We've got harbour authorities and river survey firms asking for a small uncrewed catamaran for depth mapping and side-scan imaging. Two people bring it in a van, carry it down the bank and launch it by hand. Figure on 40 boats a year. Ready to launch it should stay under 28 kg. For transport it has to fit a space 1,500 long, 600 wide and 550 high (mm), though small items like the survey antenna can come off. On the water keep it under 1,050 wide, and drawing no more than 150 mm with payload. A lot of these places are shallow and full of weed.

It needs 9 hours at a survey speed of about 1 m/s, and 5 m/s when it has to get out of the way. Electronics to IP68. Crews want to change batteries on the bank without tools. There must be a stop control on the boat that kills the drives but leaves the radios alive. People will pull it in by the satellite antenna whatever we tell them, so that has to take 100 N sideways. It carries a 44 mm echosounder, two side-scan arrays of 130 x 16 x 10, a 28 mm underwater camera and a forward camera, and some customers will swap in their own sonar of up to 3 kg. The survey antenna has the usual 5/8-11 thread, and the radio antennas are TNC.

On making it: we have milling, turning, welding, sheet metal, plastics forming, wood and plastic routing, several kinds of printing, painting and electronics assembly. Outside firms do castings, mouldings, extrusions, rubber, springs, anodising and circuit boards. We don't laminate composites.

**Design reasoning**

## What sets the size

Coordinates are x to port, y aft and z up, with the keels on z = 0. All sizes are in mm.

- **Buoyancy:** 25 kg of boat and 3 kg of payload need 14 litres per float. A float 160 wide displaces about 10.7 litres up to its chine at z = 108, and 0.18 litres per mm above that. It therefore draws about 126.
- **Energy:** the listed electronics, lamps and contactor coils take about 16.3 W, or 1.1 A. I allow 85 W in all, which leaves about 34 W for each drive. Nine hours then need 765 Wh.
- **Antenna pull:** 100 N acts at z = 613.
- **Lifting by the middle:** each side hangs from its inner joint. A float of about 7.3 kg at 205 and an arm of about 1 kg at 115 give 16 N m.

## Wide afloat, narrow in the van

| Choice | Options | Decision |
|---|---|---|
| Width | Fixed at 600; loose crossbars; folding arms | Fixed floats would stand 440 apart, not 760, with (440/760)² = 34% of the roll stiffness from spacing. Loose bars mean rebuilding on the bank. **Folding arms** |
| Drive | Sealed motor with shaft seal; flooded direct drive | A seal wears in silt. **Flooded motor with potted windings** |
| Drive batteries | In the pod; in the floats | From the pod, 60 A would cross two hinges a side. **In the floats** |
| Large skins | Printed sections; injection moulded; vacuum formed | Prints need seams along a 1.2 m hull, and 80 hulls a year don't justify moulds that size. **Vacuum formed** |

A central pod carries the electronics, and one arm a side carries each float. Each arm hinges at the pod and at the float. The hinges lie where buoyancy closes the joint faces, so the latches mainly work when the boat is lifted. With the mast off and both roots folded down 60°, the boat measures about 1,300 x 510 x 450.

## Joints that fold by hand

Each hinge has two 8 mm stainless pins in reamed phenolic bushes. The root latch pulls 40 mm from the hinge, so 16 N m puts 400 N on its hook. I estimate that it holds 20 N m, which is too little for a jerked lift, as a jerk can double the load to 2 x 16 = 32 N m. Hook, seat, keeper and the nylon round them must be strengthened, and the joint pull-tested at 1.5 x 32 = 48 N m because the weights are estimates, at some cost in weight.

A hydraulic damper 26.7 mm from the hinge takes 16 / 0.0267 = 599 N, and is rated for 600. Its stroke of 27.5 at 12 mm/s takes 2.3 s, and rather longer as the load falls on the way down. A light push brings the side the last few degrees, and the end of the stroke is the fold's stop.

The foot sees only 72 N x 39 mm = 2.8 N m from the hanging float. With the latch lifted, two pins and a plug free the float there.

The radio antennas fold on rubber friction washers. These hold 1.3 N m, about three times the moment of the long whip laid flat.

## Thrust under a shallow stern

The hull bottom rises to z = 93 at the stern. An 80 mm guard ring fits below it, from 13 to 93, round a 72 mm propeller. A steel rod from keel to ring leads weed past.

At 7,000 rpm a pitch of 68 advances 7.9 m/s, which leaves 37% slip at 5 m/s. I estimate 88 N of drag at that speed and 0.54 N m per motor. The motor gives 0.5 N m rated and 0.95 peak, so 5 m/s is for sprints. At 0.016 N m/A that is 34 A, and a 23 Ah pack lasts about 40 minutes.

The shaft runs in acetal bushes, with a thrust ball bearing at each end of the tube for ahead and astern. There is no gearbox and no rudder: the boat steers by difference in thrust.

The motor controller sits on an aluminium plate whose underside is in the water.

## A mast that people will pull

The mast is a 16 x 1.5 aluminium tube. At its foot the moment passes through a bonded spigot of 12.9 mm, where 100 N x 238 mm / 211 mm³ = 113 MPa. The alloy yields at about 240 MPa, but for repeated pulls the sharp corner at the collar must get a fillet.

Its socket stands on a 48 x 10 aluminium beam between two cross frames, so the formed roof only seals. The moment at the beam is 28 N m. Fore and aft, the whole of it on the net section beside the stud hole gives 28,000 / 600 = 47 MPa. Sideways it twists the beam, at about 30 MPa. Tipping over the socket's 10.5 mm shoulder radius puts 2.6 kN in the M10 stud, or 45 MPa without preload.

## Sonar below the pod, clear of the keels

A hollow, flooding fin holds the transducers. The side-scan arrays look 35° down with a 50° fan, so the fan's upper edge lies 10° down. Seen from the arrays, the keels lie about 6° down, so the fans pass under them.

Six M5 studs and four sealed plugs connect the fin from outside, and other sonars use the same ones. The pod stays shut.

## Pieces and how they are made

| Pieces | Material | Process and what it asks |
|---|---|---|
| Hulls, decks, pod shells | ASA, 3 thick | Vacuum formed and routed; open shells, split at the widest line, with bonded laps behind |
| Arms, saddles, root ribs, lids, fin, propellers, bow caps | PA12 | Powder printed; the longest lie aslant in the machine; painted or sealed with epoxy |
| Float bulkheads | ABS, 6 thick | Laser cut; flat |
| Drive plates, service cover, cross frames, mast beam | Aluminium 6061-T6 | Laser cut, drilled, tapped |
| Battery rails, tray, strap | Aluminium 5052-H32 | Laser cut; all but the tray bent |
| Latch levers | Aluminium 6061-T6 | Milled profile |
| Hinge pins, propeller shafts | Stainless 316 | Turned; shafts also ground |
| Hatch gaskets | Soft EPDM foam | Laser cut, 6 thick, squeezed to 4 |

Motors, dampers, batteries, controllers, sockets, vents, sensors and antennas are bought.

## Power and wiring

Each float has a 340 Wh pack and the pod has 150 Wh, which makes 830 Wh. All three feed the electronics through diodes. The stop button opens the coil circuit of a contactor in each float, and the radios stay on.

Only data, the leak probe's line, the stop line and a fused 1.5 A feed with its ground cross the hinges. They run in a 5 mm cable inside each arm, with slack for folding and sealed M8 plugs at both ends.

## Building and opening it

1. Bond the ribs, cross frames and mast beam into the lower pod shell. Hang the dampers, pin the arms and shim their latches.
2. Fit out the upper shell, bond it on and bolt the mast socket down through the service opening.
3. Build the electronics on the service cover and screw it up from below. Plug in the fin and bolt it on.
4. Bond the bulkheads into each hull, clamp the drive plate, wire it and close the deck. Screw the thruster on from below.
5. Pin on the floats, shim their latches, add the mast and set the autopilot's speed cap, then test the cap, the stop circuit and the trim afloat.

Drive packs lift out through a hatch with two thumb screws, after one more thumb screw inside.

## Check against the brief

| Target | Verdict |
|---|---|
| Under 28 kg | About 25 kg estimated, without the stronger latches, the pod hatch and the foam; to be weighed with them. Not shown with a 3 kg sonar: up to 25 + 3 = 28, less the sonar it replaces, so weight may have to be saved |
| Carried by two people | **Missed** when lifted by the middle: the root latches hold an estimated 20 N m, and a jerk brings 32 |
| 1,500 x 600 x 550 for transport | Met: about 1,300 x 510 x 450, mast off |
| Under 1,050 wide afloat | Met: 920 |
| Draught 150 with payload | About 126 calculated; to be confirmed afloat |
| 9 hours | Drives 340 / 34 = 10 h, electronics 150 / 16.3 = 9.2 h with new packs; a thin margin that age and cold use up. The 34 W is to be tested under way, and the packs sized to suit |
| 5 m/s | To be tested |
| IP68 | To be tested, the foam-sealed hatches above all, at a depth and time that the buyers must name |
| 100 N at the antenna | Mast, stud and beam reach 113 MPa at most, against 240; the foot's fillet and the stud's preload are still to be set, and the mast's bonded ends and the bonded frame are to be pull-tested |
| 3 kg sonar | 29 N on six M5 studs; the cover and its seal are to be tested |
| Listed sensors | Met: seats of 44.2 for the echosounder, 130.3 x 16.3 x 10 for the arrays and 28.2 for the underwater camera; the forward camera is in the nose |
| Tool-free battery change | Met for the drive packs; **missed** for the pod pack |
| Stop leaves radios on | Met by the circuit |
| Weed | To be tested |
| Antenna threads | Met: 5/8-11 and TNC |
| 40 a year | Met by the choice of processes: forming tools only for the large skins and seam strips |

The pod pack sits behind the service cover and charges through a deck socket in about 2.5 h. If there is no time for that, fresh drive packs can run the electronics afloat. With the pod pack empty they last only 680 / 85 = 8 h, and the autopilot turns home on the emptiest pack. So the pod pack must get a roof hatch with thumb screws and a strap that opens by hand, at the cost of another seal and a new layout inside.

Other limits and risks:

- Folded floats pass the sonar body by an estimated 17 mm, and a foot may fold only while its root is straight or the fin is off.
- About 8 litres stay dry ahead of each battery bay. That slows a sinking float but cannot hold it level, as it needs 14 with payload. Another 14 - 8 = 6 litres of foam or sealed room must be found aft.
- The nylon bows are hard and cushion little. At 5 m/s, 28 kg carry 350 J into a swimmer, and foam over the whole 200 that transport leaves would still push with 350 / 0.2 = 1,750 N. So the autopilot holds the boat to survey speed, with 28 x 1² / 2 = 14 J, until the operator sees clear water ahead and releases a sprint, which can still injure. The bows must get that foam, and the buyers must say whether sprints can be barred where people swim.

Open points, still missing from the design that follows:

- Stronger root latches: hold up release.
- Hatch for the pod pack: holds up release too, as crews asked for it.
- Foam in floats and on bows, and the rule for sprints: to be settled before release.
- Fillet at the mast's foot and preload of its stud: to be set before the pull test.

design.py (build123d, millimetres) builds the pieces and their assembly, and ends with product, the parts list, where each made piece names the folder of its shop programs. Its other words: bodies: what moves as one, the first standing still; joins: how the copies of a body hold; joints: a tree, each at 0 in the pose drawn; stops: copies that meet at the end of a range; loops: pins that close a linkage; followers: pushed along until they touch; springs: their two ends; cables: drawn only; order: each copy with the way it comes from, and how far; show: about six seconds of the product at work; yearly: how many are made in a year; spec: the ratings, loads, sizes and flows of such a product; drives: what moves each axis; tools: tool points with their payload; balances: it walks, flies, swims or balances. Part 1 of 4:

FILE: design.py
"""Portable catamaran survey boat. x is to port, y aft, z up; the keels lie on z = 0."""
import math
from functools import cache

from build123d import *

# ================================================================ sizes
SKIN = 3
BOND, RIM_GAP = 0.15, 0.18  # glue lines
RIB_SLANT, ARM_SLANT = -28, -12  # the longest pieces lie aslant in the printer
GLAND_WALL, GLAND_NUT, GLAND_NUT_H = 3, 17, 5  # the wall under an M12 socket or vent, and its polyamide locknut
SIDES = (1, -1)  # port, starboard
UP, DOWN, FORE, BACK = (0, 0, 1), (0, 0, -1), (0, -1, 0), (0, 1, 0)

# floats
FLOAT_X, CHINE, BOW, BOW_Z, CAP_SEAM, TRANSOM, STERN, STERN_FLOOR = 380, 108, -650, 124, -558, 646, 650, 93
# y, half width at the chine, deck top, keel, fullness of deck and hull, lean of deck and hull
FLOAT = [(-590, 21, 149, 72, 2.1, 2, 0.12, 0.1), (CAP_SEAM, 31, 152, 56, 2.1, 2, 0.2, 0.12), (-500, 46, 156, 33, 2.1, 2, 0.36, 0.14),
         (-420, 59, 161, 15, 2.1, 2, 0.46, 0.15), (-300, 71, 166, 3, 2.1, 2.05, 0.44, 0.16), (-170, 78, 170, 0, 2.15, 2.05, 0.36, 0.19),
         (60, 80, 174, 0, 2.35, 2.05, 0.25, 0.26), (280, 80, 179, 11, 2.6, 2.05, 0.18, 0.3), (350, 80, 181, 20, 2.7, 2.2, 0.17, 0.3),
         (410, 80, 184, 48, 2.8, 3, 0.15, 0.22), (460, 80, 186, 81, 2.85, 4.2, 0.14, 0.1), (505, 80, 188, STERN_FLOOR, 2.9, 5, 0.13, 0.06),
         (680, 79, 195, STERN_FLOOR, 3.1, 5, 0.09, 0.06)]
CAP = [(BOW, 0.04, 0.06), (-641, 0.17, 0.27), (-621, 0.43, 0.55), (-591, 0.74, 0.81), (CAP_SEAM, 1, 1)]  # y, share of the seam's width and height
STEM_W, STEM_H = 1.6, 1  # a fine rib runs over the cap's crown and down its stem
LAP, STRIP_T = 14, 2  # a strip behind the chine seam laps hull and deck
WELL_HALF, WELL_FRONT, LID_SEAM, LEDGE, LEDGE_T = 57, 222, 447, 146, 7
LID_Z, LID_SCREW_Z, MOUTH_W = LEDGE + 2, 173, 88
UPSTAND_Z, UPSTAND_T, UPSTAND_ROOM = 160, 2.5, 3  # round each mouth, 30 above the water
GASKET_T, GASKET_FITTED, GASKET_SIDE, GASKET_END = 6, 4, 8, 6  # each lid's gasket: free and fitted height, and width at the sides and ends
VENT_Y, VENT_Z = STERN - 6, 172  # sunk in the drive lid, 40 above the water
BATTERY_MOUTH, DRIVE_MOUTH = (243, 423), (470, 623)
BATTERY_LID_SCREWS, DRIVE_LID_SCREWS = [(0, 229), (0, 437)], [(side * 44, y) for y in (455, 638) for side in SIDES]
BULKHEAD_T, BOW_BULKHEAD_Y, DOCK_Y, WINDOW_Y, REST_Y = 6, -260, -8, 170, 320
RAIL_Z, RAIL_T, RAIL_W, RAIL_H, RAIL_FRONT, RAIL_END = 72, 1.5, 88, 16, 21, 400
PACK_W, PACK_L, PACK_H, PACK_Y, PACK_KEY, PACK_PLAY = 84, 176, 64, 20, 8, 0.5
PACK_Z, DOCK_Z, PROBE_Z, THUMB_Y, LEAD_X = RAIL_Z + RAIL_T, 112, 16, 254, 53
DOCK, DOCK_FOOT, DOCK_PINS, SHOE_T, SHOE_END = (60, 22, 13.5), 6, (-8, 8), 3, 40
STOP_T, STOP_W, STOP_L, STOP_H, STOP_SLOT = 2, 40, 70, 36, (9.5, 5.5)

# thrusters, about the propeller's axis at the motor's flange
MOTOR_Y, PROP_Z, GUARD_D, PROP_D, PROP_PITCH, HUB_D, SHAFT_D = 545, 53, 80, 72, 68, 41, 5
PLATE_W, PLATE_L, PLATE_T, PLATE_Y, PLATE_Z = 94, 128, 12, 4, STERN_FLOOR + SKIN + 0.4
PLATE_WINDOW, PLATE_WINDOW_Y, CLAMP_L, CLAMP_T, CLAMP_Z = (64, 86, 6), 10, 106, 3, STERN_FLOOR - 0.1
CLAMP_SCREWS = [(side * 39.5, PLATE_WINDOW_Y + y) for side in SIDES for y in (-45, -15, 15, 45)]
PAD_SCREWS = [(x, y) for x in (-25, 25) for y in (-24, 44)]
PHASE_Y, PHASE_R, GROMMET_D = -17.5, 11.4, 8  # the three motor leads run as one bundle
BUNDLE = [(math.cos(math.radians(a)), math.sin(math.radians(a))) for a in (90, 210, 330)]
FLANGE_SCREWS = [(12.5 * math.cos(math.radians(a)), 12.5 * math.sin(math.radians(a))) for a in (20, 160, 270)]
ESC_AT, ESC, CONTACTOR_AT, CONTACTOR = (-20, 572), (34, 46, 16), (21, 572), (30, 40, 30)
JUNCTION_Y, JUNCTION_SCREW_X, DOCK_SCREW_X = 497, 13, 20
ROD_D, ROD_FRONT, ROD_AFT = 6, (0, 346, 14), (0, 548, 14)
SHOE_W, ROD_SCREW = 14, 7  # the keel shoe, and its screw's distance from the rod's front end

# pod
RIM, ROOT_X = 275, 174.5
POD = [(0, -452, 211, 360, 243), (55, -433, 199, 355, 243.3), (110, -372, 157, 341, 245), (150, -294, 106, 327, 250.5), (ROOT_X, -247, 79, 319, 256), (200, -212, 62, 312, 261)]  # x, nose, tail, top, bottom
SHELL_X, RIB_X, RIB_WEB = ROOT_X - 1, 144, 8
RIM_LAP, LIP_X, LIP_T, LIP_REACH = 12, 108, 5, 9  # lips and a strip behind the rim seam lap both shells
NOSE_W, NOSE_END, BEZEL_Y, BEZEL_T, LENS_Z, CAMERA_Y = 112, -336, -441, 3, 300, -426
BEZEL_SCREWS, CAMERA_SCREWS, AUX_AT = [(-27, -4), (27, -4)], (-22, 22), (0, -383, 331)
LAMP = Plane((134, -323, 283), x_dir=(math.sin(math.radians(27)), math.cos(math.radians(27)), 0), z_dir=(math.cos(math.radians(27)), -math.sin(math.radians(27)), 0))
LAMP_L, LAMP_DEPTH, LENS_L, LENS_H, LENS_DEPTH, LED_DEPTH, LED_BOARD = 104, 4, 92, 10, 3.6, 12, (84, 8)
COVER_Y, COVER_W, COVER_L, COVER_R, COVER_Z, COVER_T = -189, 200, 302, 60, 239.5, 4
COVER_TOP, HATCHWAY, FRAME_Z = COVER_Z + COVER_T, (160, 246, 40), COVER_Z + COVER_T + 2
COVER_SCREWS = [(s * x, COVER_Y + y) for s in (1, -1) for x, y in ((55, -133), (90, -71), (90, 0), (90, 71), (55, 133))]
GRIP_Y, GRIP = -412, (104, 22)
FRAME_T, FRAME_FOOT, FRAME_END, FRAME_BOLT_X, BOLT_PAD_Z, FRAME_SPAN = 10, 266, 163.5, 157, 249, 84
MAST_Y, MAST_D, MAST_TOP, DECK_Z, GNSS_JACK_Y, GNSS_PLUG = -76, 16, 573, 361.5, -108, (-6, -110)
MAST_SLOT, SOCKET_H, COLLAR_T, MAST_WALL = (38, 64, -89), 10.5, 3, 1.5
BEAM_W, BEAM_Z, BEAM_SCREW_X, BEAM_THREAD, MAST_STUD, MAST_STUD_L = 48, 328, 15, 17, 10, 25  # the mast stands on a beam between the cross frames
SURVEY_D, SURVEY_PITCH = 15.88, 2.309  # 5/8 inch - 11 survey thread
PANEL_Y, PANEL_Z, PANEL_T, PANEL_SLOT, BUTTON_X = 27, 355.5, 15.5, (132, 26), 52
MAIN_X, POD_VENT_X = 20, -20  # main switch and vent, behind the mast
PIVOT = (140, -8, 355)
BARREL_D, SLEEVE_TOP, COAX_Y = 34, 52, -4.5
TONGUE, LINING_D, LINING_T, LINING_GAP, SPIGOT_Z = 6.3, 22, 1.5, 1.3, 319

# electronics in the pod: x, y, and width, length, height
POD_PACK, POD_PACK_Y, PAD_T, STRAP_T, STRAP_W, STRAP_X = (116, 74, 39.5), -268, 2, 1.5, 20, 68
STRAP_INSIDE, STRAP_H = POD_PACK[0] + 0.6, POD_PACK[2] + PAD_T
PAD_FREE, PAD_RIM = 3, 14  # the pad under the pack is a frame, which the strap squeezes to PAD_T
COMPUTER_AT, SONAR_UNIT_AT, CASE = (43, -128), (-43, -128), (58, 84, 26)
POSTS, POST_H, TRAY, TRAY_T, TRAY_SLOT_Y = [(67, -246), (-67, -246), (67, -186), (-67, -186), (0, -80)], 45, (150, 232, 36), 4, -205
TRAY_Z = COVER_TOP + POST_H
TRAY_TOP = TRAY_Z + TRAY_T
MODULES = {"Autopilot": ((-42, -205), (40, 40, 20)), "GNSS receiver": ((42, -205), (40, 40, 14)), "Mesh radio": ((46, -132), (44, 60, 18)),
           "Network switch": ((0, -132), (36, 60, 16)), "Backup radio": ((-46, -132), (40, 60, 14))}
BOARD, BOARD_Y, BOARD_LIFT = (104, 56), -266, 6
BOARD_HOLES = [(x, y) for x in (-48, 48) for y in (-24, 24)]
PLUGS = {"Autopilot": (-34, 23), "Backup radio": (-20, 23), "Sonar interface": (-11.5, 23), "Pod battery": (1, 21.5), "Network switch": (13, 23), "Computer": (21, 23),
         "Mesh radio": (30, 23), "GNSS receiver": (39, 23), "Port harness": (46, -2), "Starboard harness": (-46, -2), "Port lamp": (38, -23), "Starboard lamp": (-38, -23),
         "Stop button": (-46, 13), "Main switch": (46, 13), "Charge socket": (35, 11)}

# arms: station, chord line x and z, lean of the section, leading and trailing edge, thickness above and below the chord line
SEAM_Z = 193
ARM = [(0, ROOT_X, RIM, 0, -247, 79, 44, 19), (1, 205, 277, 2, -209, 61, 34, 15), (2, 238, 277, 7, -182, 53, 26, 12), (3, 272, 272, 17, -166, 51, 24, 13),
       (4, 306, 259, 30, -158, 60, 23, 16), (5, 336, 240, 47, -158, 82, 24, 21), (6, 359, 218, 67, -166, 114, 29, 30), (7, 376, SEAM_Z, 90, -181, 150, 35, 42)]
ARM_BAYS = [(0.3, 2.9), (3, 4.5), (4.6, 6.6)]
SADDLE = [(135, 385, -222, 190, 52, 60), (172, 380, -202, 171, 41, 50), (SEAM_Z, 376, -181, 150, 35, 42)]  # z, middle, nose, tail, width outboard and inboard
# hinges: X runs along the butt face, Z into the piece that carries the outer lugs
ROOT, FOOT = Plane((ROOT_X, -84, 270), x_dir=(0, 0, 1), z_dir=(-1, 0, 0)), Plane((341, -15, SEAM_Z), x_dir=(1, 0, 0), z_dir=(0, 0, 1))
FOLD, KNUCKLE_R, PIN_D, BUSH_D, BUSH_FLANGE = 60, 9, 8, 10, 1.2
LUG_IN, EYE_IN, EYE_OUT, LUG_OUT = 40, 51, 77, 88
PIN_PLAY, ROOT_SWING = 0.05, FOLD + 4  # the root's faces stay apart: its damper ends the fold
SILL_Z, SKIN_Z, SILL_X, GUSSET_X, STIFFENER = 283, 266, (186, 200), (190, 232), (212, 4)  # these tie the root's web and eyes to both skins
# Root damper, 22 to 27 from the hinge: the 16 N m of a hanging side pull it with 600 N, and the side sinks in about 3 s
DAMPER_Y, DAMPER_ARM, DAMPER_ANGLE, DAMPER_D, DAMPER_ROD, BARREL_ENDS = 4, 28, 60, 15, 6, (8, 60)
DAMPER_EYE_D, DAMPER_EYE_W, DAMPER_LUG_R, DAMPER_PIN, DAMPER_PIN_L, FAR_LUG = 12, 8, 7, 6, 16, 9
DAMPER_BUSH_D = 8  # a polymer bush in each eye, pressed in with 0.04
DAMPER_TAIL = Vector(276, DAMPER_Y, 275)
DAMPER_HEAD, DAMPER_HEAD_FOLDED = (Vector(ROOT_X, DAMPER_Y, ROOT.origin.Z) + Vector(DAMPER_ARM, 0, 0).rotate(Axis.Y, -DAMPER_ANGLE - turn) for turn in (0, FOLD))
DAMPER_L = (DAMPER_HEAD - DAMPER_TAIL).length
DAMPER_STROKE = (DAMPER_HEAD_FOLDED - DAMPER_TAIL).length - DAMPER_L
DAMPER = Plane(DAMPER_TAIL, x_dir=BACK, z_dir=DAMPER_HEAD - DAMPER_TAIL)
DAMPER_FORK = DAMPER_Y - DAMPER_EYE_W / 2 - 0.2, DAMPER_Y + DAMPER_EYE_W / 2 + 0.2
DAMPER_LUGS = DAMPER_FORK[0] - FAR_LUG, DAMPER_FORK[0] + DAMPER_PIN_L
ARM_DRAW = 31  # the arm comes off straight for so far, and then along its damper
# latches: X runs from the pivot to the keeper, Z out of the skin
ROOT_LATCH, FOOT_LATCH = (Plane(at, x_dir=(math.cos(math.radians(dip)), 0, -math.sin(math.radians(dip))), z_dir=(math.sin(math.radians(dip)), 0, math.cos(math.radians(dip))))
                          for at, dip in (((146, -70, 321), 17), ((383.5, -15, 219.5), 57)))
LATCH_SPAN, LATCH_W, LATCH_L, LATCH_OPEN, LATCH_FLOOR, LATCH_PIN, CHEEK = 46, 14, 72, 60, 8, 5, 15
SLOT, HOOK, RAMP = LATCH_W / 2 + 0.3, 6, 30  # half the slot's width; the hook's depth and the angle of its back
DRAW, TAKE_UP = 5, 1.5  # the hook's flank is a wedge of this angle, and can go so much further down its keeper
KEEPER_HOLE = LATCH_PIN + 0.2
HEEL, HEEL_ANGLE, HEEL_R, DEAD_CENTRE = 11, 172, 3, 40  # the lever's heel stands on a plunger; lifted past dead centre, the lever stays open
HEEL_SHUT, HEEL_OPEN = (Vector(HEEL, 0).rotate(Axis.Z, HEEL_ANGLE + turn) for turn in (0, LATCH_OPEN))
SEAT_BACK, SEAT_FRONT, SEAT_TOP, SEAT_FLOOR, SEAT_DRAFT, SEAT_WALL = -22, 7, 7.5, HEEL_OPEN.Y - HEEL_R, 0.055, 3.3
SEAT_SCREWS = [(-9, side * 11.2) for side in SIDES]
SHIM, SHIM_RANGE, SHIM_Z = (7, 10, 0.8), 0.6, -1.5  # shims of 0.2 to 1.4 set each hook to its keeper once the hinge is pinned
PLUNGER_D, PLUNGER_L, PLUNGER_CROWN, PLUNGER_OFFSET, PLUNGER_SPARE, WELL_D = 13.6, 22, 3, 1.5, 0.5, 14
PLUNGER_WAY, PLUNGER_ACROSS = (Vector(1, 0, 0).rotate(Axis.Y, -HEEL_ANGLE - DEAD_CENTRE + turn) for turn in (0, 90))
PLUNGER_TRAVEL = HEEL * (1 - math.cos(math.radians(DEAD_CENTRE)))
PLUNGER = Plane(PLUNGER_WAY * (HEEL + HEEL_R - PLUNGER_TRAVEL) + PLUNGER_ACROSS * PLUNGER_OFFSET, x_dir=PLUNGER_ACROSS, z_dir=-PLUNGER_WAY)  # its face, in the latch's plane
# 5.8 N/mm: 86 N hold the lever shut with 0.6 N m, and 96 N hold it open with 0.35 N m. Unloaded, 11 N at the tail lift it.
SPRING_D, SPRING_WIRE, SPRING_COILS, SPRING_L, SPRING_FREE = 11, 1.5, 9, 25, 40
SPRING_FOOT = -PLUNGER_CROWN - SPRING_L
ROOT_KEEPER, QUADRANT_W = ROOT_LATCH.from_local_coords((LATCH_SPAN, 0, 0)), 11
FOLD_KEEPER = ROOT.origin + (ROOT_KEEPER - ROOT.origin).rotate(Axis.Y, -FOLD)  # comes under the same hook when the arm is folded
ROOT_SOCKET = Plane((ROOT_X - 5, -108, 294), x_dir=BACK, z_dir=Vector(1, 0, 0).rotate(Axis.Y, FOLD / 2))  # aimed halfway round the fold, so its cable bends alike both ways
FOOT_SOCKET, PLUG_L = (366, 17, SEAM_Z), 28

# fin and sonar body: station, leading edge or bottom (y, z), trailing edge or back (y, z), half thickness, where it is thickest
FIN = [(0, -336, COVER_Z, -72, COVER_Z, 74, 0), (1, -328, 227, -100, 227, 43, 0), (2, -300, 202, -120, 203, 24, 0.1), (3, -264, 170, -114, 177, 13, 0.15),
       (4, -226, 136, -86, 148, 10, 0.2), (5, -184, 98, -48, 123, 16, 0.35), (6, -144, 58, -10, 111, 31, 0.15), (7, -102, 26, 22, 107, 42, -0.35),
       (8, -25, 22, 55, 106, 42, -0.5), (9, 65, 25, 100, 106, 37, -0.3), (10, 145, 31, 150, 101, 30, -0.1), (11, 190, 50, 190, 84, 14, 0)]
FIN_JOINT, FIN_FLANGE, SONAR_SOCKET_Y = 5.2, 4, -202
FIN_BUSH_D, FIN_BUSH_T = 8, 1.5  # steel bushes take the nuts' squeeze off the nylon
CAMERA_SOCKET, *SONAR_SOCKETS = [(side * 11, SONAR_SOCKET_Y + y) for y in (-12, 12) for side in SIDES]  # one for each transducer
LEAD_WAY, FIN_TONGUE = 13, 19  # every way in fin and sonar body passes a plug of 11
FIN_TONGUE_L, FIN_TONGUE_PLAY = 76, 0.8  # the tongue's length, and its room lengthwise in the sonar body, where two screws place it
DRAIN_D, DRAIN_Y = 5, 62  # fin and sonar body flood and drain by this hole, aft of the echosounder
FIN_STUDS = [(s * x, y) for s in (1, -1) for x, y in ((34, -270), (37, -204), (32, -138))]
EYE_AT, SOUNDER_AT, SCAN, SCAN_DIP = (0, -132, 42), (0, -52, 18), (130, 16, 10), 35  # the arrays' fans pass under the floats, whose keels lie 6 degrees down
SCAN_FACE = Plane((35, 45, 38), x_dir=BACK, z_dir=(math.cos(math.radians(SCAN_DIP)), 0, -math.sin(math.radians(SCAN_DIP))))
EYE_FAIRING = [(42, -90, 19, 39), (62, -96, 20, 48), (80, -110, 18, 52), (92, -120, 10, 46)]  # z, y, half width, half length


# ================================================================ skins
def curve(rows):
    """A function that runs smoothly through the rows by their first column, without overshoot."""
    steps = [b[0] - a[0] for a, b in zip(rows, rows[1:])]
    columns = []
    for values in list(zip(*rows))[1:]:
        rates = [(b - a) / h for a, b, h in zip(values, values[1:], steps)]
        slopes = [rates[0], *rates]
        for _ in range(30):
            for k in range(1, len(steps)):
                share = steps[k] / (steps[k - 1] + steps[k])
                slope = (share * (3 * rates[k - 1] - slopes[k - 1]) + (1 - share) * (3 * rates[k] - slopes[k + 1])) / 2
                most = 3 * min(abs(rates[k - 1]), abs(rates[k])) * (rates[k - 1] * rates[k] > 0)
                slopes[k] = max(-most, min(most, slope))
            slopes[0], slopes[-1] = (3 * rates[0] - slopes[1]) / 2, (3 * rates[-1] - slopes[-2]) / 2
        columns.append((values, slopes))

    @cache
    def at(u):
        k = max(0, min(len(steps) - 1, sum(r[0] <= u for r in rows) - 1))
        t, h = (u - rows[k][0]) / steps[k], steps[k]
        return [(1 + 2 * t) * (1 - t) ** 2 * v[k] + t * (1 - t) ** 2 * h * s[k] + t * t * (3 - 2 * t) * v[k + 1] + t * t * (t - 1) * h * s[k + 1] for v, s in columns]
    return at


def arch(t, fullness):
    """Across (1 to -1) and rise (0 to 1 to 0) of an oval arch, for t from 0 to 1."""
    c, s = math.cos(math.pi * t), math.sin(math.pi * t)
    k = (abs(c) ** fullness + abs(s) ** fullness) ** (-1 / fullness)
    return k * c, k * s


def spaced(a, b, step):
    count = max(round(abs(b - a) / step), 2)
    return [a + (b - a) * k / count for k in range(count + 1)]


float_at, cap_at, arm_at, saddle_at, fin_at = curve(FLOAT), curve(CAP), curve(ARM), curve(SADDLE), curve(FIN)
pod_at = curve([(-r[0], *r[1:]) for r in POD[:0:-1]] + POD)


# Each skin is its inner face: a point for each station and each t round its section.
def deck(y, t):
    half, top, _, full, _, lean, _ = float_at(y)
    w, r = arch(t, full)
    return Vector((half - SKIN) * (1 - lean * r) * w, y, CHINE + (top - SKIN - CHINE) * r)


def hull(y, t):
    half, _, keel, _, full, _, lean = float_at(y)
    w, r = arch(t, full)
    return Vector((half - SKIN) * (1 - lean * r) * w, y, CHINE + (keel + SKIN - CHINE) * r)


def foil(nose, tail, rise, w):
    return (nose + tail) / 2 + ((tail - nose) / 2 - SKIN - 0.1 * abs(rise)) * w


def dome(x, t):
    nose, tail, top, _ = pod_at(x)
    w, r = arch(t, 2.15)
    rise = (top - SKIN - RIM) * r
    return Vector(x, foil(nose, tail, rise, w), RIM + rise)


def belly(x, t):
    nose, tail, _, bottom = pod_at(x)
    w, r = arch(t, 3.7)
    rise = (bottom + SKIN - RIM) * r
    return Vector(x, foil(nose, tail, rise, w), RIM + rise)


def arm_back(u, t, under=False):
    x, z, lean, nose, tail, above, below = arm_at(u)
    w, r = arch(t, 3.7 - 0.19 * u if under else 2.15)
    rise = (SKIN - below if under else above - SKIN) * r
    return Vector(x + rise * math.sin(math.radians(lean)), foil(nose, tail, rise, w), z + rise * math.cos(math.radians(lean)))


def arm_pit(u, t):
    return arm_back(u, t, True)


def saddle_out(z, t, inner=False):
    x, nose, tail, outboard, inboard = saddle_at(z)
    w, r = arch(t, 2.36 if inner else 2.15)
    rise = (SKIN - inboard if inner else outboard - SKIN) * r
    return Vector(x + rise, foil(nose, tail, rise, w), z)


def saddle_in(z, t):
    return saddle_out(z, t, True)


def fin_port(u, t, side=1):
    y0, z0, y1, z1, half, shift = fin_at(u)
    w, r = arch(t, 2.1)
    a, b = Vector(0, y0, z0), Vector(0, y1, z1)
    across = side * (half - SKIN) * r * (1 + shift * w) / (1 + shift ** 2 / 2)
    return (a + b) / 2 + (b - a).normalized() * (((b - a).length / 2 - SKIN) * w) + Vector(across, 0, 0)


def fin_starboard(u, t):
    return fin_port(u, t, -1)


@cache
def section(skin, u, grow=0.0):
    """The points of a skin's section at u, grown outward square to the skin; they stay in the section's plane."""
    heart = (skin(u, 0) + skin(u, 1)) / 2
    square = (skin(u, 1) - heart).cross(skin(u, 0.5) - heart).normalized()
    points = []
    for t in spaced(0, 1, 0.05):
        p = skin(u, t)
        along = skin(u, min(t + 1e-3, 1)) - skin(u, max(t - 1e-3, 0))
        normal = along.cross(skin(u + 0.01, t) - p).normalized()
        out = (p - heart if t in (0, 1) else along.cross(square)).normalized()
        out = out if out.dot(p - heart) > 0 else -out
        points.append(p + out * (grow / max(abs(normal.dot(out)), 0.35)))
    return points


def outline(*runs):
    """A closed wire through runs of points: a spline along each, and straight from one to the next."""
    edges = []
    for run, after in zip(runs, runs[1:] + runs[:1]):
        if len(run) > 1:
            edges.append(Edge.make_spline(run, parameters=list(range(len(run)))))
        if (after[0] - run[-1]).length > 1e-6:
            edges.append(Edge.make_line(run[-1], after[0]))
    return Wire(edges)


def ring(upper, lower, u, grow):
    a, b = section(upper, u, grow), section(lower, u, grow)
    return outline(a, [a[-1], *b[-2:0:-1], a[0]])


@cache
def whole(upper, lower, a, b, step, grow):
    """The solid between two skins that meet along their edges, from station a to b."""
    return Solid.make_loft([ring(upper, lower, u, grow) for u in spaced(a, b, step)])


@cache
def half(skin, a, b, step, grow):
    """The solid under one skin."""
    return Solid.make_loft([outline(section(skin, u, grow)) for u in spaced(a, b, step)])


def shell(skin, a, b, step):
    """An open shell of even wall."""
    return Solid.make_loft([outline(section(skin, u, SKIN), section(skin, u)[::-1]) for u in spaced(a, b, step)])


# ================================================================ plain solids
def block(x0, x1, y0, y1, z0, z1):
    return Solid.make_box(x1 - x0, y1 - y0, z1 - z0, Plane((x0, y0, z0)))


def rod(d, a, b):
    return Solid.make_cylinder(d / 2, (Vector(b) - Vector(a)).length, Plane(a, z_dir=Vector(b) - Vector(a)))


def post(d, x, y, z0, z1):
    return rod(d, (x, y, z0), (x, y, z1))


def axle(d, y0, y1, x=0, z=0):
    return rod(d, (x, y0, z), (x, y1, z))


def slab(w, l, r, z0, z1, x=0, y=0):
    """An upright prism with round corners."""
    with BuildPart() as part:
        with BuildSketch(Plane((x, y, z0))):
            RectangleRounded(w, l, min(r, w / 2 - 0.01, l / 2 - 0.01))
        extrude(amount=z1 - z0)
    return part.part


def oval(w, l, z0, z1, x=0, y=0):
    with BuildPart() as part:
        with BuildSketch(Plane((x, y, z0))):
            Ellipse(w / 2, l / 2)
        extrude(amount=z1 - z0)
    return part.part


def bar(corners, y0, y1):
    """A prism along y through corners (x, z)."""
    return Solid.extrude(Face(Wire.make_polygon([(x, y0, z) for x, z in corners])), (0, y1 - y0, 0))


def turned(*corners):
    """A body of revolution about z through corners (r, z)."""
    with BuildPart() as part:
        with BuildSketch(Plane.XZ):
            Polygon(*corners, align=None)
        revolve(axis=Axis.Z)
    return part.part


PITCH = {3: 0.5, 4: 0.7, 5: 0.8}


def tapped(d, at, way, depth):
    """A blind metric thread, drilled two pitches deeper."""
    at, way = Vector(at), Vector(way)
    return rod(d, at, at + way * depth) + rod(d - PITCH[d], at, at + way * (depth + 2 * PITCH[d]))


def hexagon(across, z0, z1, bore=0):
    with BuildPart() as part:
        with BuildSketch(Plane.XY.offset(z0)):
            RegularPolygon(across / 2, 6, major_radius=False)
            if bore:
                Circle(bore / 2, mode=Mode.SUBTRACT)
        extrude(amount=z1 - z0)
    return part.part


def facing(at, way, across=None):
    return Plane(at, z_dir=way, x_dir=across or ((0, 1, 0) if abs(Vector(way).X) > 0.9 else None if Vector(way).X else (1, 0, 0))).location


def gland_seat(at, way, depth, across=None):
    """The panel hole of an M12 socket or vent, and the pocket behind it that holds its nut."""
    return facing(at, way, across) * (post(12.3, 0, 0, -GLAND_WALL - 1, 1) + hexagon(GLAND_NUT + 0.4, -depth, -GLAND_WALL))


def sided(plane, side):
    """A plane of the port side, or its twin to starboard."""
    o, x, z = plane.origin, plane.x_dir, plane.z_dir
    return Plane((side * o.X, o.Y, o.Z), x_dir=(side * x.X, x.Y, x.Z), z_dir=(side * z.X, z.Y, z.Z))


def at_plane(plane, *solids):
    return [plane.location * s for s in solids]


def both(y0, y1):
    return [(y0, y1), (-y1, -y0)]


def aslant(shape, angle):
    """The longest sintered pieces are drawn as they lie in the printer, across its room."""
    with BuildPart() as part:
        add(Rot(angle, 0, 0) * shape, clean=False)
    return part.part


def cut(*solids):
    add(list(solids), mode=Mode.SUBTRACT, clean=False)


def join(*solids):
    add(list(solids), clean=False)


# ================================================================ hinge and latch seats, the same at all four joints
def fork_lugs(plane):
    """Four lugs with a heel that the folded joint stops on."""
    heel = [(-13, 0), (12, 0), (12, 14), (-6, 14), (-13, 5)]
    return at_plane(plane, *(bar(heel, *ys) + axle(2 * KNUCKLE_R, *ys) for ys in both(LUG_IN, EYE_IN) + both(EYE_OUT, LUG_OUT)))


def fork_room(plane):
    room = 2 * KNUCKLE_R + 1.2
    pockets = [axle(room, *ys) for ys in [*both(EYE_IN, EYE_OUT), (-LUG_IN, LUG_IN), *both(LUG_OUT, LUG_OUT + 7)]]
    return at_plane(plane, axle(BUSH_D, -LUG_OUT - 1, LUG_OUT + 1).fuse(*pockets))


def eye_room(plane, swing):
    """What the folding piece gives way: the wedge that the fork's face sweeps, the lugs' pockets, and windows for pins and clips."""
    slope = 1 / math.tan(math.radians(swing))
    wedge = bar([(slope, 1), (-45, 1), (-45, -45), (-45 * slope, -45)], -200, 200)
    pockets = [axle(2 * KNUCKLE_R + 1.2, *ys) for ys in both(LUG_IN - 1, LUG_OUT + 1)]
    windows = [block(-30, 7, *ys, -18, 1) for ys in [(-LUG_IN + 0.5, LUG_IN - 0.5), *both(LUG_OUT + 0.2, LUG_OUT + 7)]]
    return at_plane(plane, wedge.fuse(*pockets, *windows))


EYE_SPANS = both(EYE_IN + BUSH_FLANGE + 0.2, EYE_OUT - BUSH_FLANGE - 0.2)


def eye_lugs(plane, swing):
    root = [(0, 0), (12, 0), (12, -14), (-13 / math.tan(math.radians(swing)), -13)]
    return at_plane(plane, *(bar(root, *ys) + axle(2 * KNUCKLE_R, *ys) for ys in EYE_SPANS))


def eye_bores(plane):
    return at_plane(plane, *(axle(BUSH_D, *ys) for ys in both(EYE_IN, EYE_OUT)))


def keeper_boss(plane, play=0.0):
    return plane.location * block(0, LATCH_L + 27, -CHEEK - play, CHEEK + play, -LATCH_FLOOR - 3 - play, 40)


def seat_boss(plane, play=0.0):
    """What stands round a latch seat's pocket, its inserts and the spring's well."""
    wall = SEAT_WALL + play
    return plane.location * (block(SEAT_BACK - SHIM_RANGE - wall, SEAT_FRONT + 2 * wall, -CHEEK - wall, CHEEK + wall, SEAT_FLOOR - 7 - wall, 40)
                             + PLUNGER.location * post(WELL_D + 2 * wall, 0, 0, SPRING_FOOT - wall, 0))


def latch_pocket(plane):
    """The lever's slot, and the finger scoop beyond its tail."""
    slot = bar([(0, 40), (0, -LATCH_FLOOR), (LATCH_SPAN + 6, -LATCH_FLOOR), (LATCH_SPAN + 18, 0), (LATCH_SPAN + 18, 40)], -SLOT, SLOT)
    return plane.location * (slot + slab(40, 22, 10, -1, 40, LATCH_L + 3))


def seat_pocket(plane):
    """Blind all round. The seat's shims bear on its front wall, which takes the latch's pull."""
    back = SEAT_BACK - SHIM_RANGE - 0.2
    corners = [(back, 40), (back, SEAT_FLOOR), *((SEAT_FRONT + SHIM[2] * math.hypot(1, SEAT_DRAFT) + SEAT_DRAFT * z, z) for z in (SEAT_FLOOR, 40))]
    well = post(WELL_D, 0, 0, -PLUNGER_L - PLUNGER_TRAVEL - PLUNGER_SPARE, 6) + post(SPRING_D + 0.6, 0, 0, SPRING_FOOT, 0)
    return plane.location * bar(corners, -CHEEK - 0.3, CHEEK + 0.3).fuse(PLUNGER.location * well, *(post(4, x, y, SEAT_FLOOR - 7.5, 0) for x, y in SEAT_SCREWS))


def keeper_hole(at):
    return axle(KEEPER_HOLE, at.Y - CHEEK - 1, at.Y + CHEEK + 1, at.X, at.Z)


def quadrant(y0, y1):
    """A cheek that runs round the root hinge, from the arm's keeper to the one for the folded arm."""
    hinge = Vector(ROOT.origin.X, ROOT.origin.Z)
    reach = Vector(ROOT_KEEPER.X, ROOT_KEEPER.Z) - hinge
    with BuildPart() as part:
        with BuildSketch(Plane.XZ.offset(-ROOT_KEEPER.Y - y1)):
            with BuildLine(mode=Mode.PRIVATE) as way:
                CenterArc(hinge, reach.length, math.degrees(math.atan2(reach.Y, reach.X)), FOLD)
            SlotArc(way.edge(), QUADRANT_W)
        extrude(amount=y1 - y0)
    return part.part


def quadrant_room(wall=0.0):
    """The quadrant's blind pocket in the rib, with a flat floor so that the arm goes in straight."""
    y, grow = ROOT_KEEPER.Y, QUADRANT_W / 2 + 0.5 + wall
    radius = math.hypot(ROOT_KEEPER.X - ROOT_X, ROOT_KEEPER.Z - ROOT.origin.Z) + grow
    return axle(2 * radius, y - CHEEK - 0.3 - wall, y + CHEEK + 0.3 + wall, ROOT_X, ROOT.origin.Z) & block(100, ROOT_X + 1, -200, 200, FOLD_KEEPER.Z - grow, 400)


def damper_fork(at):
    """The gap for a damper's eye, and the holes for its shoulder screw and insert."""
    return [axle(DAMPER_PIN, DAMPER_LUGS[0] - 1, DAMPER_Y, at.X, at.Z), axle(DAMPER_PIN + 0.2, DAMPER_Y, DAMPER_LUGS[1] + 1, at.X, at.Z),
            block(at.X - 13, at.X + DAMPER_EYE_D / 2 + 1.5, *DAMPER_FORK, at.Z - DAMPER_EYE_D / 2 - 1.5, at.Z + 12)]


def damper_horn():
    """The rib's lugs for the damper; they stand on the end of the aft cross frame."""
    x, z, r = DAMPER_HEAD.X, DAMPER_HEAD.Z, DAMPER_LUG_R
    spans = (DAMPER_LUGS[0], DAMPER_FORK[0]), (DAMPER_FORK[1], DAMPER_LUGS[1])
    return [bar([(ROOT_X - 1, z - r - 2), (x, z - r), (x, z + r), (ROOT_X - 1, z + r + 2)], *ys) + axle(2 * r, *ys, x, z) for ys in spans]


def damper_screw_way():
    """From the arm's trailing edge."""
    return axle(11, DAMPER_LUGS[1], 80, DAMPER_TAIL.X, DAMPER_TAIL.Z)


def root_sill():
    """A sill along the foot of the root's web, and behind each eye a gusset to the lower skin and a stiffener to the upper."""
    def ramp(xs, ys):
        return bar([(ROOT_X, 250), (xs[1], 250), (xs[1], SKIN_Z), (xs[0], SILL_Z), (ROOT_X, SILL_Z)], *ys)
    sills = [ramp(SILL_X, ys) for ys in both(LUG_IN - 0.5, 200)]
    gussets = [ramp(GUSSET_X, ys) for ys in EYE_SPANS]
    stiffeners = [block(ROOT_X, STIFFENER[0], (sum(ys) - STIFFENER[1]) / 2, (sum(ys) + STIFFENER[1]) / 2, 250, 330) for ys in EYE_SPANS]
    return [Pos(0, ROOT.origin.Y, 0) * sill.fuse(gusset, stiffener) for sill, gusset, stiffener in zip(sills, gussets, stiffeners)]


# ================================================================ floats
def float_room(a, b, grow=-BOND):
    return whole(deck, hull, a, b, 25, grow)


def rim_gap(z):
    """The glue line between the rims of two formed shells."""
    return block(-200, 200, -700, 700, z - RIM_GAP / 2, z + RIM_GAP / 2)


def hull_openings():  # the water reaches the drive plate here
    return [("window for the drive plate", slab(*PLATE_WINDOW, STERN_FLOOR - 10, CHINE - 2, y=MOTOR_Y + PLATE_WINDOW_Y))]


def make_hull():
    with BuildPart() as part:
        join(shell(hull, CAP_SEAM, TRANSOM, 20))
        cut(rim_gap(CHINE), *(prism for _, prism in hull_openings()))
        cut(*(post(4.5, x, MOTOR_Y + y, STERN_FLOOR - 2, PLATE_Z + 2) for x, y in CLAMP_SCREWS))
    return part.part


def deck_openings():
    return [("well for the lids", slab(2 * WELL_HALF, 500, 5, CHINE + 10, 220, y=WELL_FRONT + 250)),
            ("slot for the harness", slab(46, 14, 7, CHINE + 10, 220, y=FOOT_SOCKET[1]))]


def make_deck():
    with BuildPart() as part:
        join(shell(deck, CAP_SEAM, TRANSOM, 25))
        cut(rim_gap(CHINE), *(prism for _, prism in deck_openings()))
    return part.part


STRIP_ENDS = CAP_SEAM + 12.5, LID_SEAM - 0.5


@cache
def make_port_seam_strip():
    with BuildPart() as part:
        join(float_room(CAP_SEAM, LID_SEAM) & block(0, 90, *STRIP_ENDS, CHINE - LAP, CHINE + LAP))
        cut(float_room(CAP_SEAM, LID_SEAM, -BOND - STRIP_T))
    return part.part


def make_starboard_seam_strip():
    return mirror(make_port_seam_strip(), Plane.YZ)


def cap_flank(y):
    """The bow cap's port flank at y, from crown to forefoot; toward the tip it sharpens to a stem."""
    seam = section(deck, CAP_SEAM, SKIN)[10::-2] + section(hull, CAP_SEAM, SKIN)[2:11:2]
    (wide, high), widest = cap_at(y), max(p.X for p in seam)
    sharp = 0.7 * ((CAP_SEAM - y) / (CAP_SEAM - BOW)) ** 0.7
    return [Vector(wide * p.X * (1 - sharp + sharp * p.X / widest), y, BOW_Z + (p.Z - BOW_Z) * high) for p in seam]


def make_bow_cap():
    stations = spaced(BOW, CAP_SEAM - BOND, 9)
    flanks = [cap_flank(y) for y in stations]
    ridge = [(next(a.X + (b.X - a.X) * (a.Z - BOW_Z) / (a.Z - b.Z) for a, b in zip(f, f[1:]) if b.Z < BOW_Z) + 1.5, y) for f, y in zip(flanks, stations)]
    ridge[-1] = (ridge[-1][0] - 0.4, ridge[-1][1] - 1.5)
    with BuildPart() as part:
        join(Solid.make_loft([outline(f, [Vector(-p.X, p.Y, p.Z) for p in f[::-1]]) for f in flanks]))
        with BuildSketch(Plane.XY.offset(BOW_Z - 1.5)):
            with BuildLine():
                Spline(*[(x, y + 0.5) for x, y in ridge])
                Spline(*[(-x, y + 0.5) for x, y in ridge])
                for x, y in (ridge[0], ridge[-1]):
                    Line((x, y + 0.5), (-x, y + 0.5))
            make_face()
        extrude(amount=3)
        crown, forefoot = ([Vector(-STEM_W / 2, max(f[end].Y, BOW + 0.2), f[end].Z + way * STEM_H) for f in flanks[:-1]] + [Vector(-STEM_W / 2, CAP_SEAM - 2, flanks[-1][end].Z - way)]
                           for end, way in ((0, 1), (-1, -1)))
        join(Solid.extrude(Face(outline(crown, forefoot[::-1])), (STEM_W, 0, 0)))
        join(float_room(CAP_SEAM - 1, CAP_SEAM + 12))
        for y, z, wide, high in ((CAP_SEAM + 13, 104, 22, 39), (-585, 108, 15, 31), (-625, 118, 4, 13)):
            with BuildSketch(Plane.XZ.offset(-y)):
                with Locations((0, z)):
                    Ellipse(wide, high)
        loft(mode=Mode.SUBTRACT)
    return part.part


def bulkhead_outline(y):
    """Corners (x, z) of a flat plate at y that lies inside the float on both its faces."""
    rims = [section(deck, u, -BOND) + section(hull, u, -BOND)[-2:0:-1] for u in (y, y + BULKHEAD_T)]
    points = [(min(a.X, b.X, key=abs), CHINE + min(a.Z - CHINE, b.Z - CHINE, key=abs)) for a, b in zip(*rims)]
    return points[:21], points[20:] + points[:1]


def strip_notch(y, side):
    """Corners (x, z) of the notch that a bulkhead at y has for a seam strip."""
    def inside(u, z):
        flank = section(deck if z > CHINE else hull, u, -2 * BOND - STRIP_T)
        return next(a.X + (b.X - a.X) * (z - a.Z) / (b.Z - a.Z) for a, b in zip(flank, flank[1:]) if abs(b.Z - CHINE) > abs(z - CHINE))
    levels = CHINE - LAP - BOND, CHINE, CHINE + LAP + BOND
    corners = [(90, levels[0]), *((min(inside(u, z) for u in (y, y + BULKHEAD_T)), z) for z in levels), (90, levels[-1])]
    return [(side * x, z) for x, z in corners[::-side]]


def bulkhead(y, holes=(), top=None):
    """A plate in the x-z plane, from y = 0 forward."""
    with BuildPart() as part:
        with BuildSketch(Plane.XZ):
            with BuildLine():
                for points in bulkhead_outline(y):
                    for k in range(0, 20, 2):
                        ThreePointArc(*points[k:k + 3])
            make_face()
            for x, z, w, h, r in holes:
                with Locations((x, z)):
                    RectangleRounded(w, h, r, mode=Mode.SUBTRACT) if r else Circle(w / 2, mode=Mode.SUBTRACT)
            if top:
                with Locations((0, top + 100)):
                    Rectangle(200, 200, mode=Mode.SUBTRACT)
            else:
                for side in SIDES:
                    Polygon(*strip_notch(y, side), align=None, mode=Mode.SUBTRACT)
        extrude(amount=BULKHEAD_T)
    return part.part


def rail_window(top):
    return 0, (RAIL_Z - 0.1 + top) / 2, RAIL_W + 0.3, top - RAIL_Z + 0.1, 2


DOCK_SCREWS = [(side * DOCK_SCREW_X, DOCK_Z) for side in SIDES]


def make_bow_bulkhead():  # watertight
    return bulkhead(BOW_BULKHEAD_Y)


def make_dock_bulkhead():  # watertight: 8.5 litres stay dry ahead of it
    return bulkhead(DOCK_Y)


def make_window_bulkhead():  # holds the battery down; its keyed corner lets the pack in one way only
    top = PACK_Z + PACK_H + PACK_PLAY
    return bulkhead(WINDOW_Y, [rail_window(top - PACK_KEY), (-PACK_KEY / 2 - 0.6, top - 12, RAIL_W - PACK_KEY - 1.2, 24, 2), (0, 115, 2 * LEAD_X + 14, 26, 6), (0, 44, 44, 36, 17)])


def make_rail_rest():  # open at the keel, so that a leak runs on to the probe
    return bulkhead(REST_Y, [rail_window(RAIL_Z + 40), (0, 28, 24, 56, 10)], RAIL_Z + RAIL_H)

def make_battery_shoe():
    """Its ribs stop the pack half a millimetre short of the dock, and its hood holds the pack's nose down."""
    front, half_w = DOCK_Y + BULKHEAD_T + BOND, RAIL_W / 2
    low, high = RAIL_Z - BOND, PACK_Z + PACK_H + PACK_PLAY
    with BuildPart() as part:
        with BuildSketch(Plane.YZ):
            Polygon((front, low - SHOE_T), (SHOE_END, low - SHOE_T), (SHOE_END, low), (front + SHOE_T, low), (front + SHOE_T, high), (SHOE_END - 5, high),
                    (SHOE_END, high + SHOE_T / 2), (SHOE_END, high + SHOE_T), (front, high + SHOE_T), align=None)
        extrude(amount=half_w, both=True)
        add([block(*xs, front, PACK_Y, low, high) for xs in both(20, 26)])
        add(block(-DOCK[0] / 2, DOCK[0] / 2, front, DOCK_FOOT, DOCK_Z - DOCK[1] / 2, DOCK_Z + DOCK[1] / 2))
        cut(block(-half_w, half_w, DOCK_FOOT, SHOE_END, DOCK_Z - DOCK[1] / 2 - 0.3, DOCK_Z + DOCK[1] / 2 + 0.3))
        cut(*(axle(2.3, front, DOCK_FOOT, x, z) for x, z in DOCK_SCREWS))
    return part.part


def folded(corners, thickness, radius, width):
    """Sheet bent along corners (x, z) of its middle, from y = 0 aft."""
    with BuildPart() as part:
        with BuildSketch(Plane.XZ):
            with BuildLine():
                FilletPolyline(*corners, radius=radius + thickness / 2)
            trace(line_width=thickness)
        extrude(amount=-width)
    return part.part


def make_battery_rail():
    x, z = (RAIL_W - RAIL_T) / 2, RAIL_T / 2
    with BuildPart() as part:
        add(folded([(-x, RAIL_H), (-x, z), (x, z), (x, RAIL_H)], RAIL_T, RAIL_T, RAIL_END - RAIL_FRONT))
        cut(post(6.4, 0, THUMB_Y - RAIL_FRONT, -1, 3))
    return part.part


def make_battery_stop():  # x runs aft from the battery
    with BuildPart() as part:
        add(folded([(STOP_T / 2, STOP_H), (STOP_T / 2, STOP_T / 2), (STOP_L, STOP_T / 2)], STOP_T, STOP_T, STOP_W))
        with BuildSketch():
            with Locations((THUMB_Y - PACK_Y - PACK_L, STOP_W / 2)):
                SlotOverall(*STOP_SLOT)
        extrude(amount=STOP_T, mode=Mode.SUBTRACT)
    return part.part


def round_mouth(mouth, grow, z0, z1):
    return slab(MOUTH_W + 2 * grow, mouth[1] - mouth[0] + 2 * grow, 4 + grow, z0, z1, y=sum(mouth) / 2)


def sill(mouth, screws):
    """The upstand, and bosses that the lid is screwed down on; and their insert holes, with the mouth."""
    bosses = [post(10, x, y, LEDGE - 1, LID_Z) for x, y in screws]
    holes = [post(5, x, y, LID_Z - 7.5, LID_Z) for x, y in screws]
    return [round_mouth(mouth, UPSTAND_T, LEDGE - 1, UPSTAND_Z), *bosses], [*holes, round_mouth(mouth, 0, LEDGE - LEDGE_T - 1, UPSTAND_Z + 1)]


def make_coaming():
    bosses, holes = sill(BATTERY_MOUTH, BATTERY_LID_SCREWS)
    with BuildPart() as part:
        join(half(deck, WELL_FRONT - 10, LID_SEAM - BOND, 25, -BOND))
        cut(block(-90, 90, 200, 460, 100, LEDGE - LEDGE_T), block(-90, 90, WELL_FRONT - 0.2, 460, LEDGE, 220))
        join(*bosses)
        cut(*holes)
        with BuildSketch(Plane.YZ):  # the drawn pack stops on this lug, right under the mouth
            with Locations((BATTERY_MOUTH[1], LEDGE - LEDGE_T)):
                Polygon((0, 0), (0, -34), (3, -34), (8, 0), align=None)
        extrude(amount=20, both=True)
    return part.part


def make_stern_frame():
    bosses, holes = sill(DRIVE_MOUTH, DRIVE_LID_SCREWS)
    with BuildPart() as part:
        outside, inside = (whole(deck, hull, CAP_SEAM, TRANSOM + 20, 20, grow) for grow in (-BOND, -BOND - STRIP_T))
        join(outside & block(-90, 90, LID_SEAM, TRANSOM + 1, 0, 220))
        cut(inside & block(-90, 90, 400, TRANSOM - 10, 0, LEDGE - LEDGE_T))  # what stays is the ledge, the transom, and a lining behind the chine seam
        cut(block(-90, 90, 400, TRANSOM - 10, LEDGE, 220), block(-90, 90, LID_SEAM + 12, TRANSOM - 10, CHINE + LAP, LEDGE - LEDGE_T))
        cut(block(-LEAD_X, LEAD_X, 400, TRANSOM - 10, 0, CHINE))
        join(float_room(TRANSOM + BOND, STERN, SKIN))
        cut(block(-WELL_HALF, WELL_HALF, 600, 660, LEDGE, 220), *(block(*xs, 620, TRANSOM, 102, LEDGE - LEDGE_T) for xs in both(12, 62)))
        join(*bosses)
        cut(*holes)
    return part.part


def lid(front, aft, corner, mouth, screws):
    with BuildPart() as part:
        join(half(deck, front - 2, aft + 2, 25, SKIN) & slab(2 * WELL_HALF - 1, aft - front, corner, LID_Z, 220, y=(front + aft) / 2))
        room = half(deck, mouth[0] - 2, mouth[1] + 2, 25, 0) & slab(MOUTH_W - 4, mouth[1] - mouth[0], 6, LID_Z - 1, 220, y=sum(mouth) / 2)
        cut(room, round_mouth(mouth, UPSTAND_ROOM, LID_Z - 1, UPSTAND_Z + 0.5))
        reach = UPSTAND_ROOM + GASKET_END + 0.5
        cut(block(-WELL_HALF, WELL_HALF, mouth[0] - reach, mouth[1] + reach, LEDGE, LEDGE + GASKET_FITTED))  # the gasket's rebate
        cut(*(post(4.5, x, y, LID_Z - 1, LID_SCREW_Z + 1) for x, y in screws))
    return part.part


def make_battery_lid():
    with BuildPart() as part:
        join(lid(WELL_FRONT + 0.5, LID_SEAM - 0.4, 4.5, BATTERY_MOUTH, BATTERY_LID_SCREWS))
        cut(*(slab(52, 22, 10, LID_SCREW_Z, 220, x, y) for x, y in BATTERY_LID_SCREWS))  # room for finger and thumb
        cut(*(slab(12, 70, 5.9, 155, 200, side * 56, 300) for side in SIDES))  # grips
    return part.part


def make_drive_lid():
    with BuildPart() as part:
        join(lid(LID_SEAM + 0.4, STERN, 1, DRIVE_MOUTH, DRIVE_LID_SCREWS))
        cut(*(post(9, x, y, LID_SCREW_Z, 220) for x, y in DRIVE_LID_SCREWS))
        cut(gland_seat((0, VENT_Y, VENT_Z), BACK, VENT_Y - DRIVE_MOUTH[1] + 3) + axle(22, VENT_Y, STERN + 1, z=VENT_Z))
    return part.part


def lid_gasket(mouth):
    """Soft closed-cell EPDM foam, ASTM D1056 2A1, thick enough to follow the lid between its screws."""
    inside = MOUTH_W + 2 * UPSTAND_ROOM, mouth[1] - mouth[0] + 2 * UPSTAND_ROOM
    with BuildPart() as part:
        with BuildSketch():
            RectangleRounded(inside[0] + 2 * GASKET_SIDE, inside[1] + 2 * GASKET_END, 13)
            RectangleRounded(*inside, 4 + UPSTAND_ROOM, mode=Mode.SUBTRACT)
        extrude(amount=GASKET_T)
    return part.part


def make_battery_gasket():
    return lid_gasket(BATTERY_MOUTH)


def make_drive_gasket():
    return lid_gasket(DRIVE_MOUTH)


def ears(at, size):
    """Where the two screws of a boxed module go."""
    return [(at[0], at[1] + side * (size[1] / 2 + 4)) for side in (-1, 1)]


DRIVE_EARS = [*ears(ESC_AT, ESC), *ears(CONTACTOR_AT, CONTACTOR)]
JUNCTION_SCREWS = [(side * JUNCTION_SCREW_X, JUNCTION_Y) for side in SIDES]


def make_drive_plate():  # carries the thruster and cools its controller
    with BuildPart() as part:
        with BuildSketch():
            with Locations((0, PLATE_Y)):
                RectangleRounded(PLATE_W, PLATE_L, 8)
        extrude(amount=PLATE_T)
        cut(*(tapped(4, (x, y, 0), UP, 7.5) for x, y in PAD_SCREWS + CLAMP_SCREWS))
        cut(*(tapped(3, (x, y - MOTOR_Y, PLATE_T), DOWN, 7.5) for x, y in DRIVE_EARS + JUNCTION_SCREWS))
        cut(post(16, 0, PHASE_Y, 0, PLATE_T))  # M16 x 1.5 for the gland of the motor leads
    return part.part


def make_clamp_ring():  # grips the hull against the drive plate
    with BuildPart() as part:
        with BuildSketch():
            with Locations((0, PLATE_WINDOW_Y)):
                RectangleRounded(PLATE_W, CLAMP_L, 8)
                RectangleRounded(*PLATE_WINDOW, mode=Mode.SUBTRACT)
            with Locations(*CLAMP_SCREWS):
                Circle(2.25, mode=Mode.SUBTRACT)
        extrude(amount=CLAMP_T)
    return part.part


# ================================================================ thrusters; the round pieces are drawn about z, which points aft
AFT = Plane((0, 0, 0), x_dir=(1, 0, 0), z_dir=(0, 1, 0))
CONE_SCREWS, PROP_SCREWS = (-15, 15), (-10, 10)
FLOW_HOLES = [(11 * math.cos(math.radians(a)), 11 * math.sin(math.radians(a))) for a in (60, 120, 240, 300)]  # water runs through the motor and out at the hub


def make_thruster_frame():
    top, r = PLATE_Z - PROP_Z, GUARD_D / 2
    with BuildPart() as part:
        add(AFT.location * turned((r - 2, -2), (r - 0.8, -2), (r, 2), (r, 22), (r - 1.4, 34), (r - 3, 34), (r - 3, 2)))
        add(axle(HUB_D, -24, 0))
        add(oval(16, 30, 10, top - 4, y=-14) - block(-20, 20, -1, 20, 0, r - 2.4) - axle(HUB_D + 0.4, -40, -24))
        strut = [(18, -20), (r - 1.3, -9), (r - 1.3, 4), (r - 2.6, 4), (r - 4.5, -1), (18, -3)]
        for angle in (0, 90, 180):
            add(Solid.extrude(Face(Wire.make_polygon([(x, y, -2) for x, y in strut])), (0, 0, 4)).rotate(Axis.Y, angle))
        add(slab(18, 80, 4, r - 1.5, top, y=10))
        for y in (-24, 44):
            add(slab(62, 14, 6, top - 6, top, y=y))
        end, front = Vector(ROD_AFT) - Vector(0, MOTOR_Y, PROP_Z), Vector(ROD_FRONT) - Vector(0, MOTOR_Y, PROP_Z)
        way = (front - end).normalized()
        add(axle(ROD_D + 4.4, end.Y - 14, end.Y + 2.5, z=end.Z))
        cut(rod(ROD_D + 0.2, end, end + way * 15))
        cut(axle(34.2, -5, 1), axle(15, -25, 0))  # seat of the stator tube, room for the collar
        with BuildSketch(Plane.YZ):  # way of the leads
            Polygon((PHASE_Y - 4, top + 1), (PHASE_Y - 4, 8.5), (-4, 8.5), (-4, 15.6), (-7, 15.6), (PHASE_Y + 4.5, 21.5), (PHASE_Y + 4.5, top + 1), align=None)
        extrude(amount=4, both=True, mode=Mode.SUBTRACT)
        cut(*(axle(3.4, -25, 0, x, z) for x, z in FLANGE_SCREWS))
        cut(*(axle(6, -25, -11, x, z) for x, z in FLANGE_SCREWS))
        cut(*(axle(2.3, -25, -14, x, -5) for x in CONE_SCREWS), *(post(4.5, x, y, top - 7, top + 1) for x, y in PAD_SCREWS))
    return part.part


def make_nose_cone():
    with BuildPart() as part:
        with BuildSketch():
            with BuildLine():
                EllipticalCenterArc((0, 0), HUB_D / 2, 28, start_angle=270, arc_size=90)
                Polyline((HUB_D / 2, 0), (7.3, 0), (7.3, 2), (5.5, 2), (5.5, -16), (0, -16), (0, -28))
            make_face()
        revolve(axis=Axis.Y)
        cut(*(axle(3.2, -5, 1, x, -5) for x in CONE_SCREWS))
        cut(*(axle(6, -30, -2.5, x, -5) for x in CONE_SCREWS))
    return part.part


THRUST_D, THRUST_T, TUBE_BACK, TUBE_TIP, RECESS = 10, 4, -5, 37, 3  # a thrust ball bearing F5-10M lies in a recess at each end of the tube
STATOR_TUBE = [(4, TUBE_BACK), (16.6, TUBE_BACK), (17, -4.6), (17, 0), (7, 0), (7, 4), (5.98, 4), (5.98, TUBE_TIP - 0.3), (5.7, TUBE_TIP), (4, TUBE_TIP)]
SHAFT_BUSH = [(2.55, -8), (3.7, -8), (4.03, -7.4), (4.03, 0), (4.9, 0), (4.9, 1), (2.55, 1)]  # its bore closes to 5.04 when it is pressed in
SHAFT = [(0, -14), (2.1, -14), (2.475, -13.6), (2.475, 39.1), (2.512, 39.2), (2.512, 45.05), (1.6, 45.05), (1.6, 45.7), (2.475, 45.7), (2.475, 49.6), (2.1, 50), (0, 50)]  # grooved for DIN 6799
COLLAR = [(2.5, 0), (6.2, 0), (6.5, 0.3), (6.5, 5.7), (6.2, 6), (2.5, 6)]
RECESS_D, BUSH_SEATS = THRUST_D + 0.1, [(TUBE_BACK + RECESS, FORE), (TUBE_TIP - RECESS, BACK)]
ROTOR_CAP, ROTOR_END, COLLAR_Y = 39.05, 45, -13.05


def make_stator_tube():
    with BuildPart() as part:
        add(turned(*STATOR_TUBE))
        cut(post(RECESS_D, 0, 0, TUBE_BACK, TUBE_BACK + RECESS), post(RECESS_D, 0, 0, TUBE_TIP - RECESS, TUBE_TIP))
        cut(*(post(3, x, -z, -5, 0) for x, z in FLANGE_SCREWS), post(GROMMET_D + 0.1, 0, -PHASE_R, -5, 0))
    return part.part


def make_shaft_bush():
    return turned(*SHAFT_BUSH)


def make_propeller_shaft():
    return turned(*SHAFT)


def make_shaft_collar():
    with BuildPart() as part:
        add(turned(*COLLAR))
        cut(rod(3, (0, 0, 3), (7, 0, 3)))
    return part.part


def make_stator():
    with BuildPart() as part:
        with BuildSketch(Plane.XY.offset(4)):
            Circle(15)
            Circle(6, mode=Mode.SUBTRACT)
            with PolarLocations(15, 9):
                Rectangle(3, 1.5, mode=Mode.SUBTRACT)
        extrude(amount=32)
    return part.part


def make_rotor():
    with BuildPart() as part:
        add(turned((15.5, 3), (18.5, 3), (18.5, ROTOR_END), (2.5, ROTOR_END), (2.5, ROTOR_CAP), (15.5, ROTOR_CAP)))
        cut(*(post(3, x, 0, ROTOR_CAP, ROTOR_END) for x in PROP_SCREWS), *(post(5, x, y, ROTOR_CAP, ROTOR_END) for x, y in FLOW_HOLES))
    return part.part


def make_port_propeller():  # left-handed: it drives ahead when it turns right-handed about z
    with BuildPart() as blade:
        for radius, chord, thick in ((16, 20, 3.4), (23, 27, 2.8), (30, 28, 2.2), (PROP_D / 2 + 1, 17, 1.6)):
            with BuildSketch(Plane((radius, 0, 20), x_dir=(0, 1, 0), z_dir=(1, 0, 0))):
                Ellipse(chord / 2, thick / 2, rotation=-math.degrees(math.atan(PROP_PITCH / (2 * math.pi * radius))))
        loft()
        Cylinder(PROP_D / 2, 100, mode=Mode.INTERSECT)
    with BuildPart() as part:
        with BuildSketch(Plane.XZ):
            with BuildLine():
                Polyline((0, 72), (0, 51), (2.6, 51), (2.6, 46.5), (4.2, 46.5), (4.2, ROTOR_END), (18.7, ROTOR_END), (18.7, 1), (HUB_D / 2, 1), (HUB_D / 2, 46))
                RadiusArc((HUB_D / 2, 46), (0, 72), -32)
            make_face()
        revolve(axis=Axis.Z)
        with PolarLocations(0, 3):
            add(blade.part - post(38, 0, 0, 0, 40))
        cut(*(post(3.4, x, 0, 44, 60) for x in PROP_SCREWS))
        cut(*(post(6, x, 0, ROTOR_END + 5, 80) for x in PROP_SCREWS), *(post(5, x, y, ROTOR_END - 1, 80) for x, y in FLOW_HOLES))
    return part.part


def make_starboard_propeller():
    return mirror(make_port_propeller(), Plane.XZ)


ROD_L = round((Vector(ROD_AFT) - Vector(ROD_FRONT)).length)


def make_weed_rod():
    with BuildPart() as part:
        Cylinder(ROD_D / 2, ROD_L, align=(Align.CENTER, Align.CENTER, Align.MIN))
        cut(rod(3, (-ROD_D, 0, ROD_SCREW), (ROD_D, 0, ROD_SCREW)))  # M3
    return part.part


def make_keel_shoe():  # its slot is open below: with one screw out, the weed rod comes down with the thruster
    _, y, z = ROD_FRONT
    r = ROD_D / 2 + 0.1
    with BuildPart() as part:
        with BuildSketch(Plane.YZ.offset(-SHOE_W / 2)):
            Polygon((290, 14), (290, 10), (362, 7.5), (368, 34), align=None)
        extrude(amount=SHOE_W)
        cut(half(hull, 280, 380, 20, SKIN + BOND))
        cut(axle(2 * r, y - 1, y + 40, z=z) + block(-r, r, y - 1, y + 40, 0, z), rod(3.4, (-SHOE_W, y + ROD_SCREW, z), (SHOE_W, y + ROD_SCREW, z)))
    return part.part
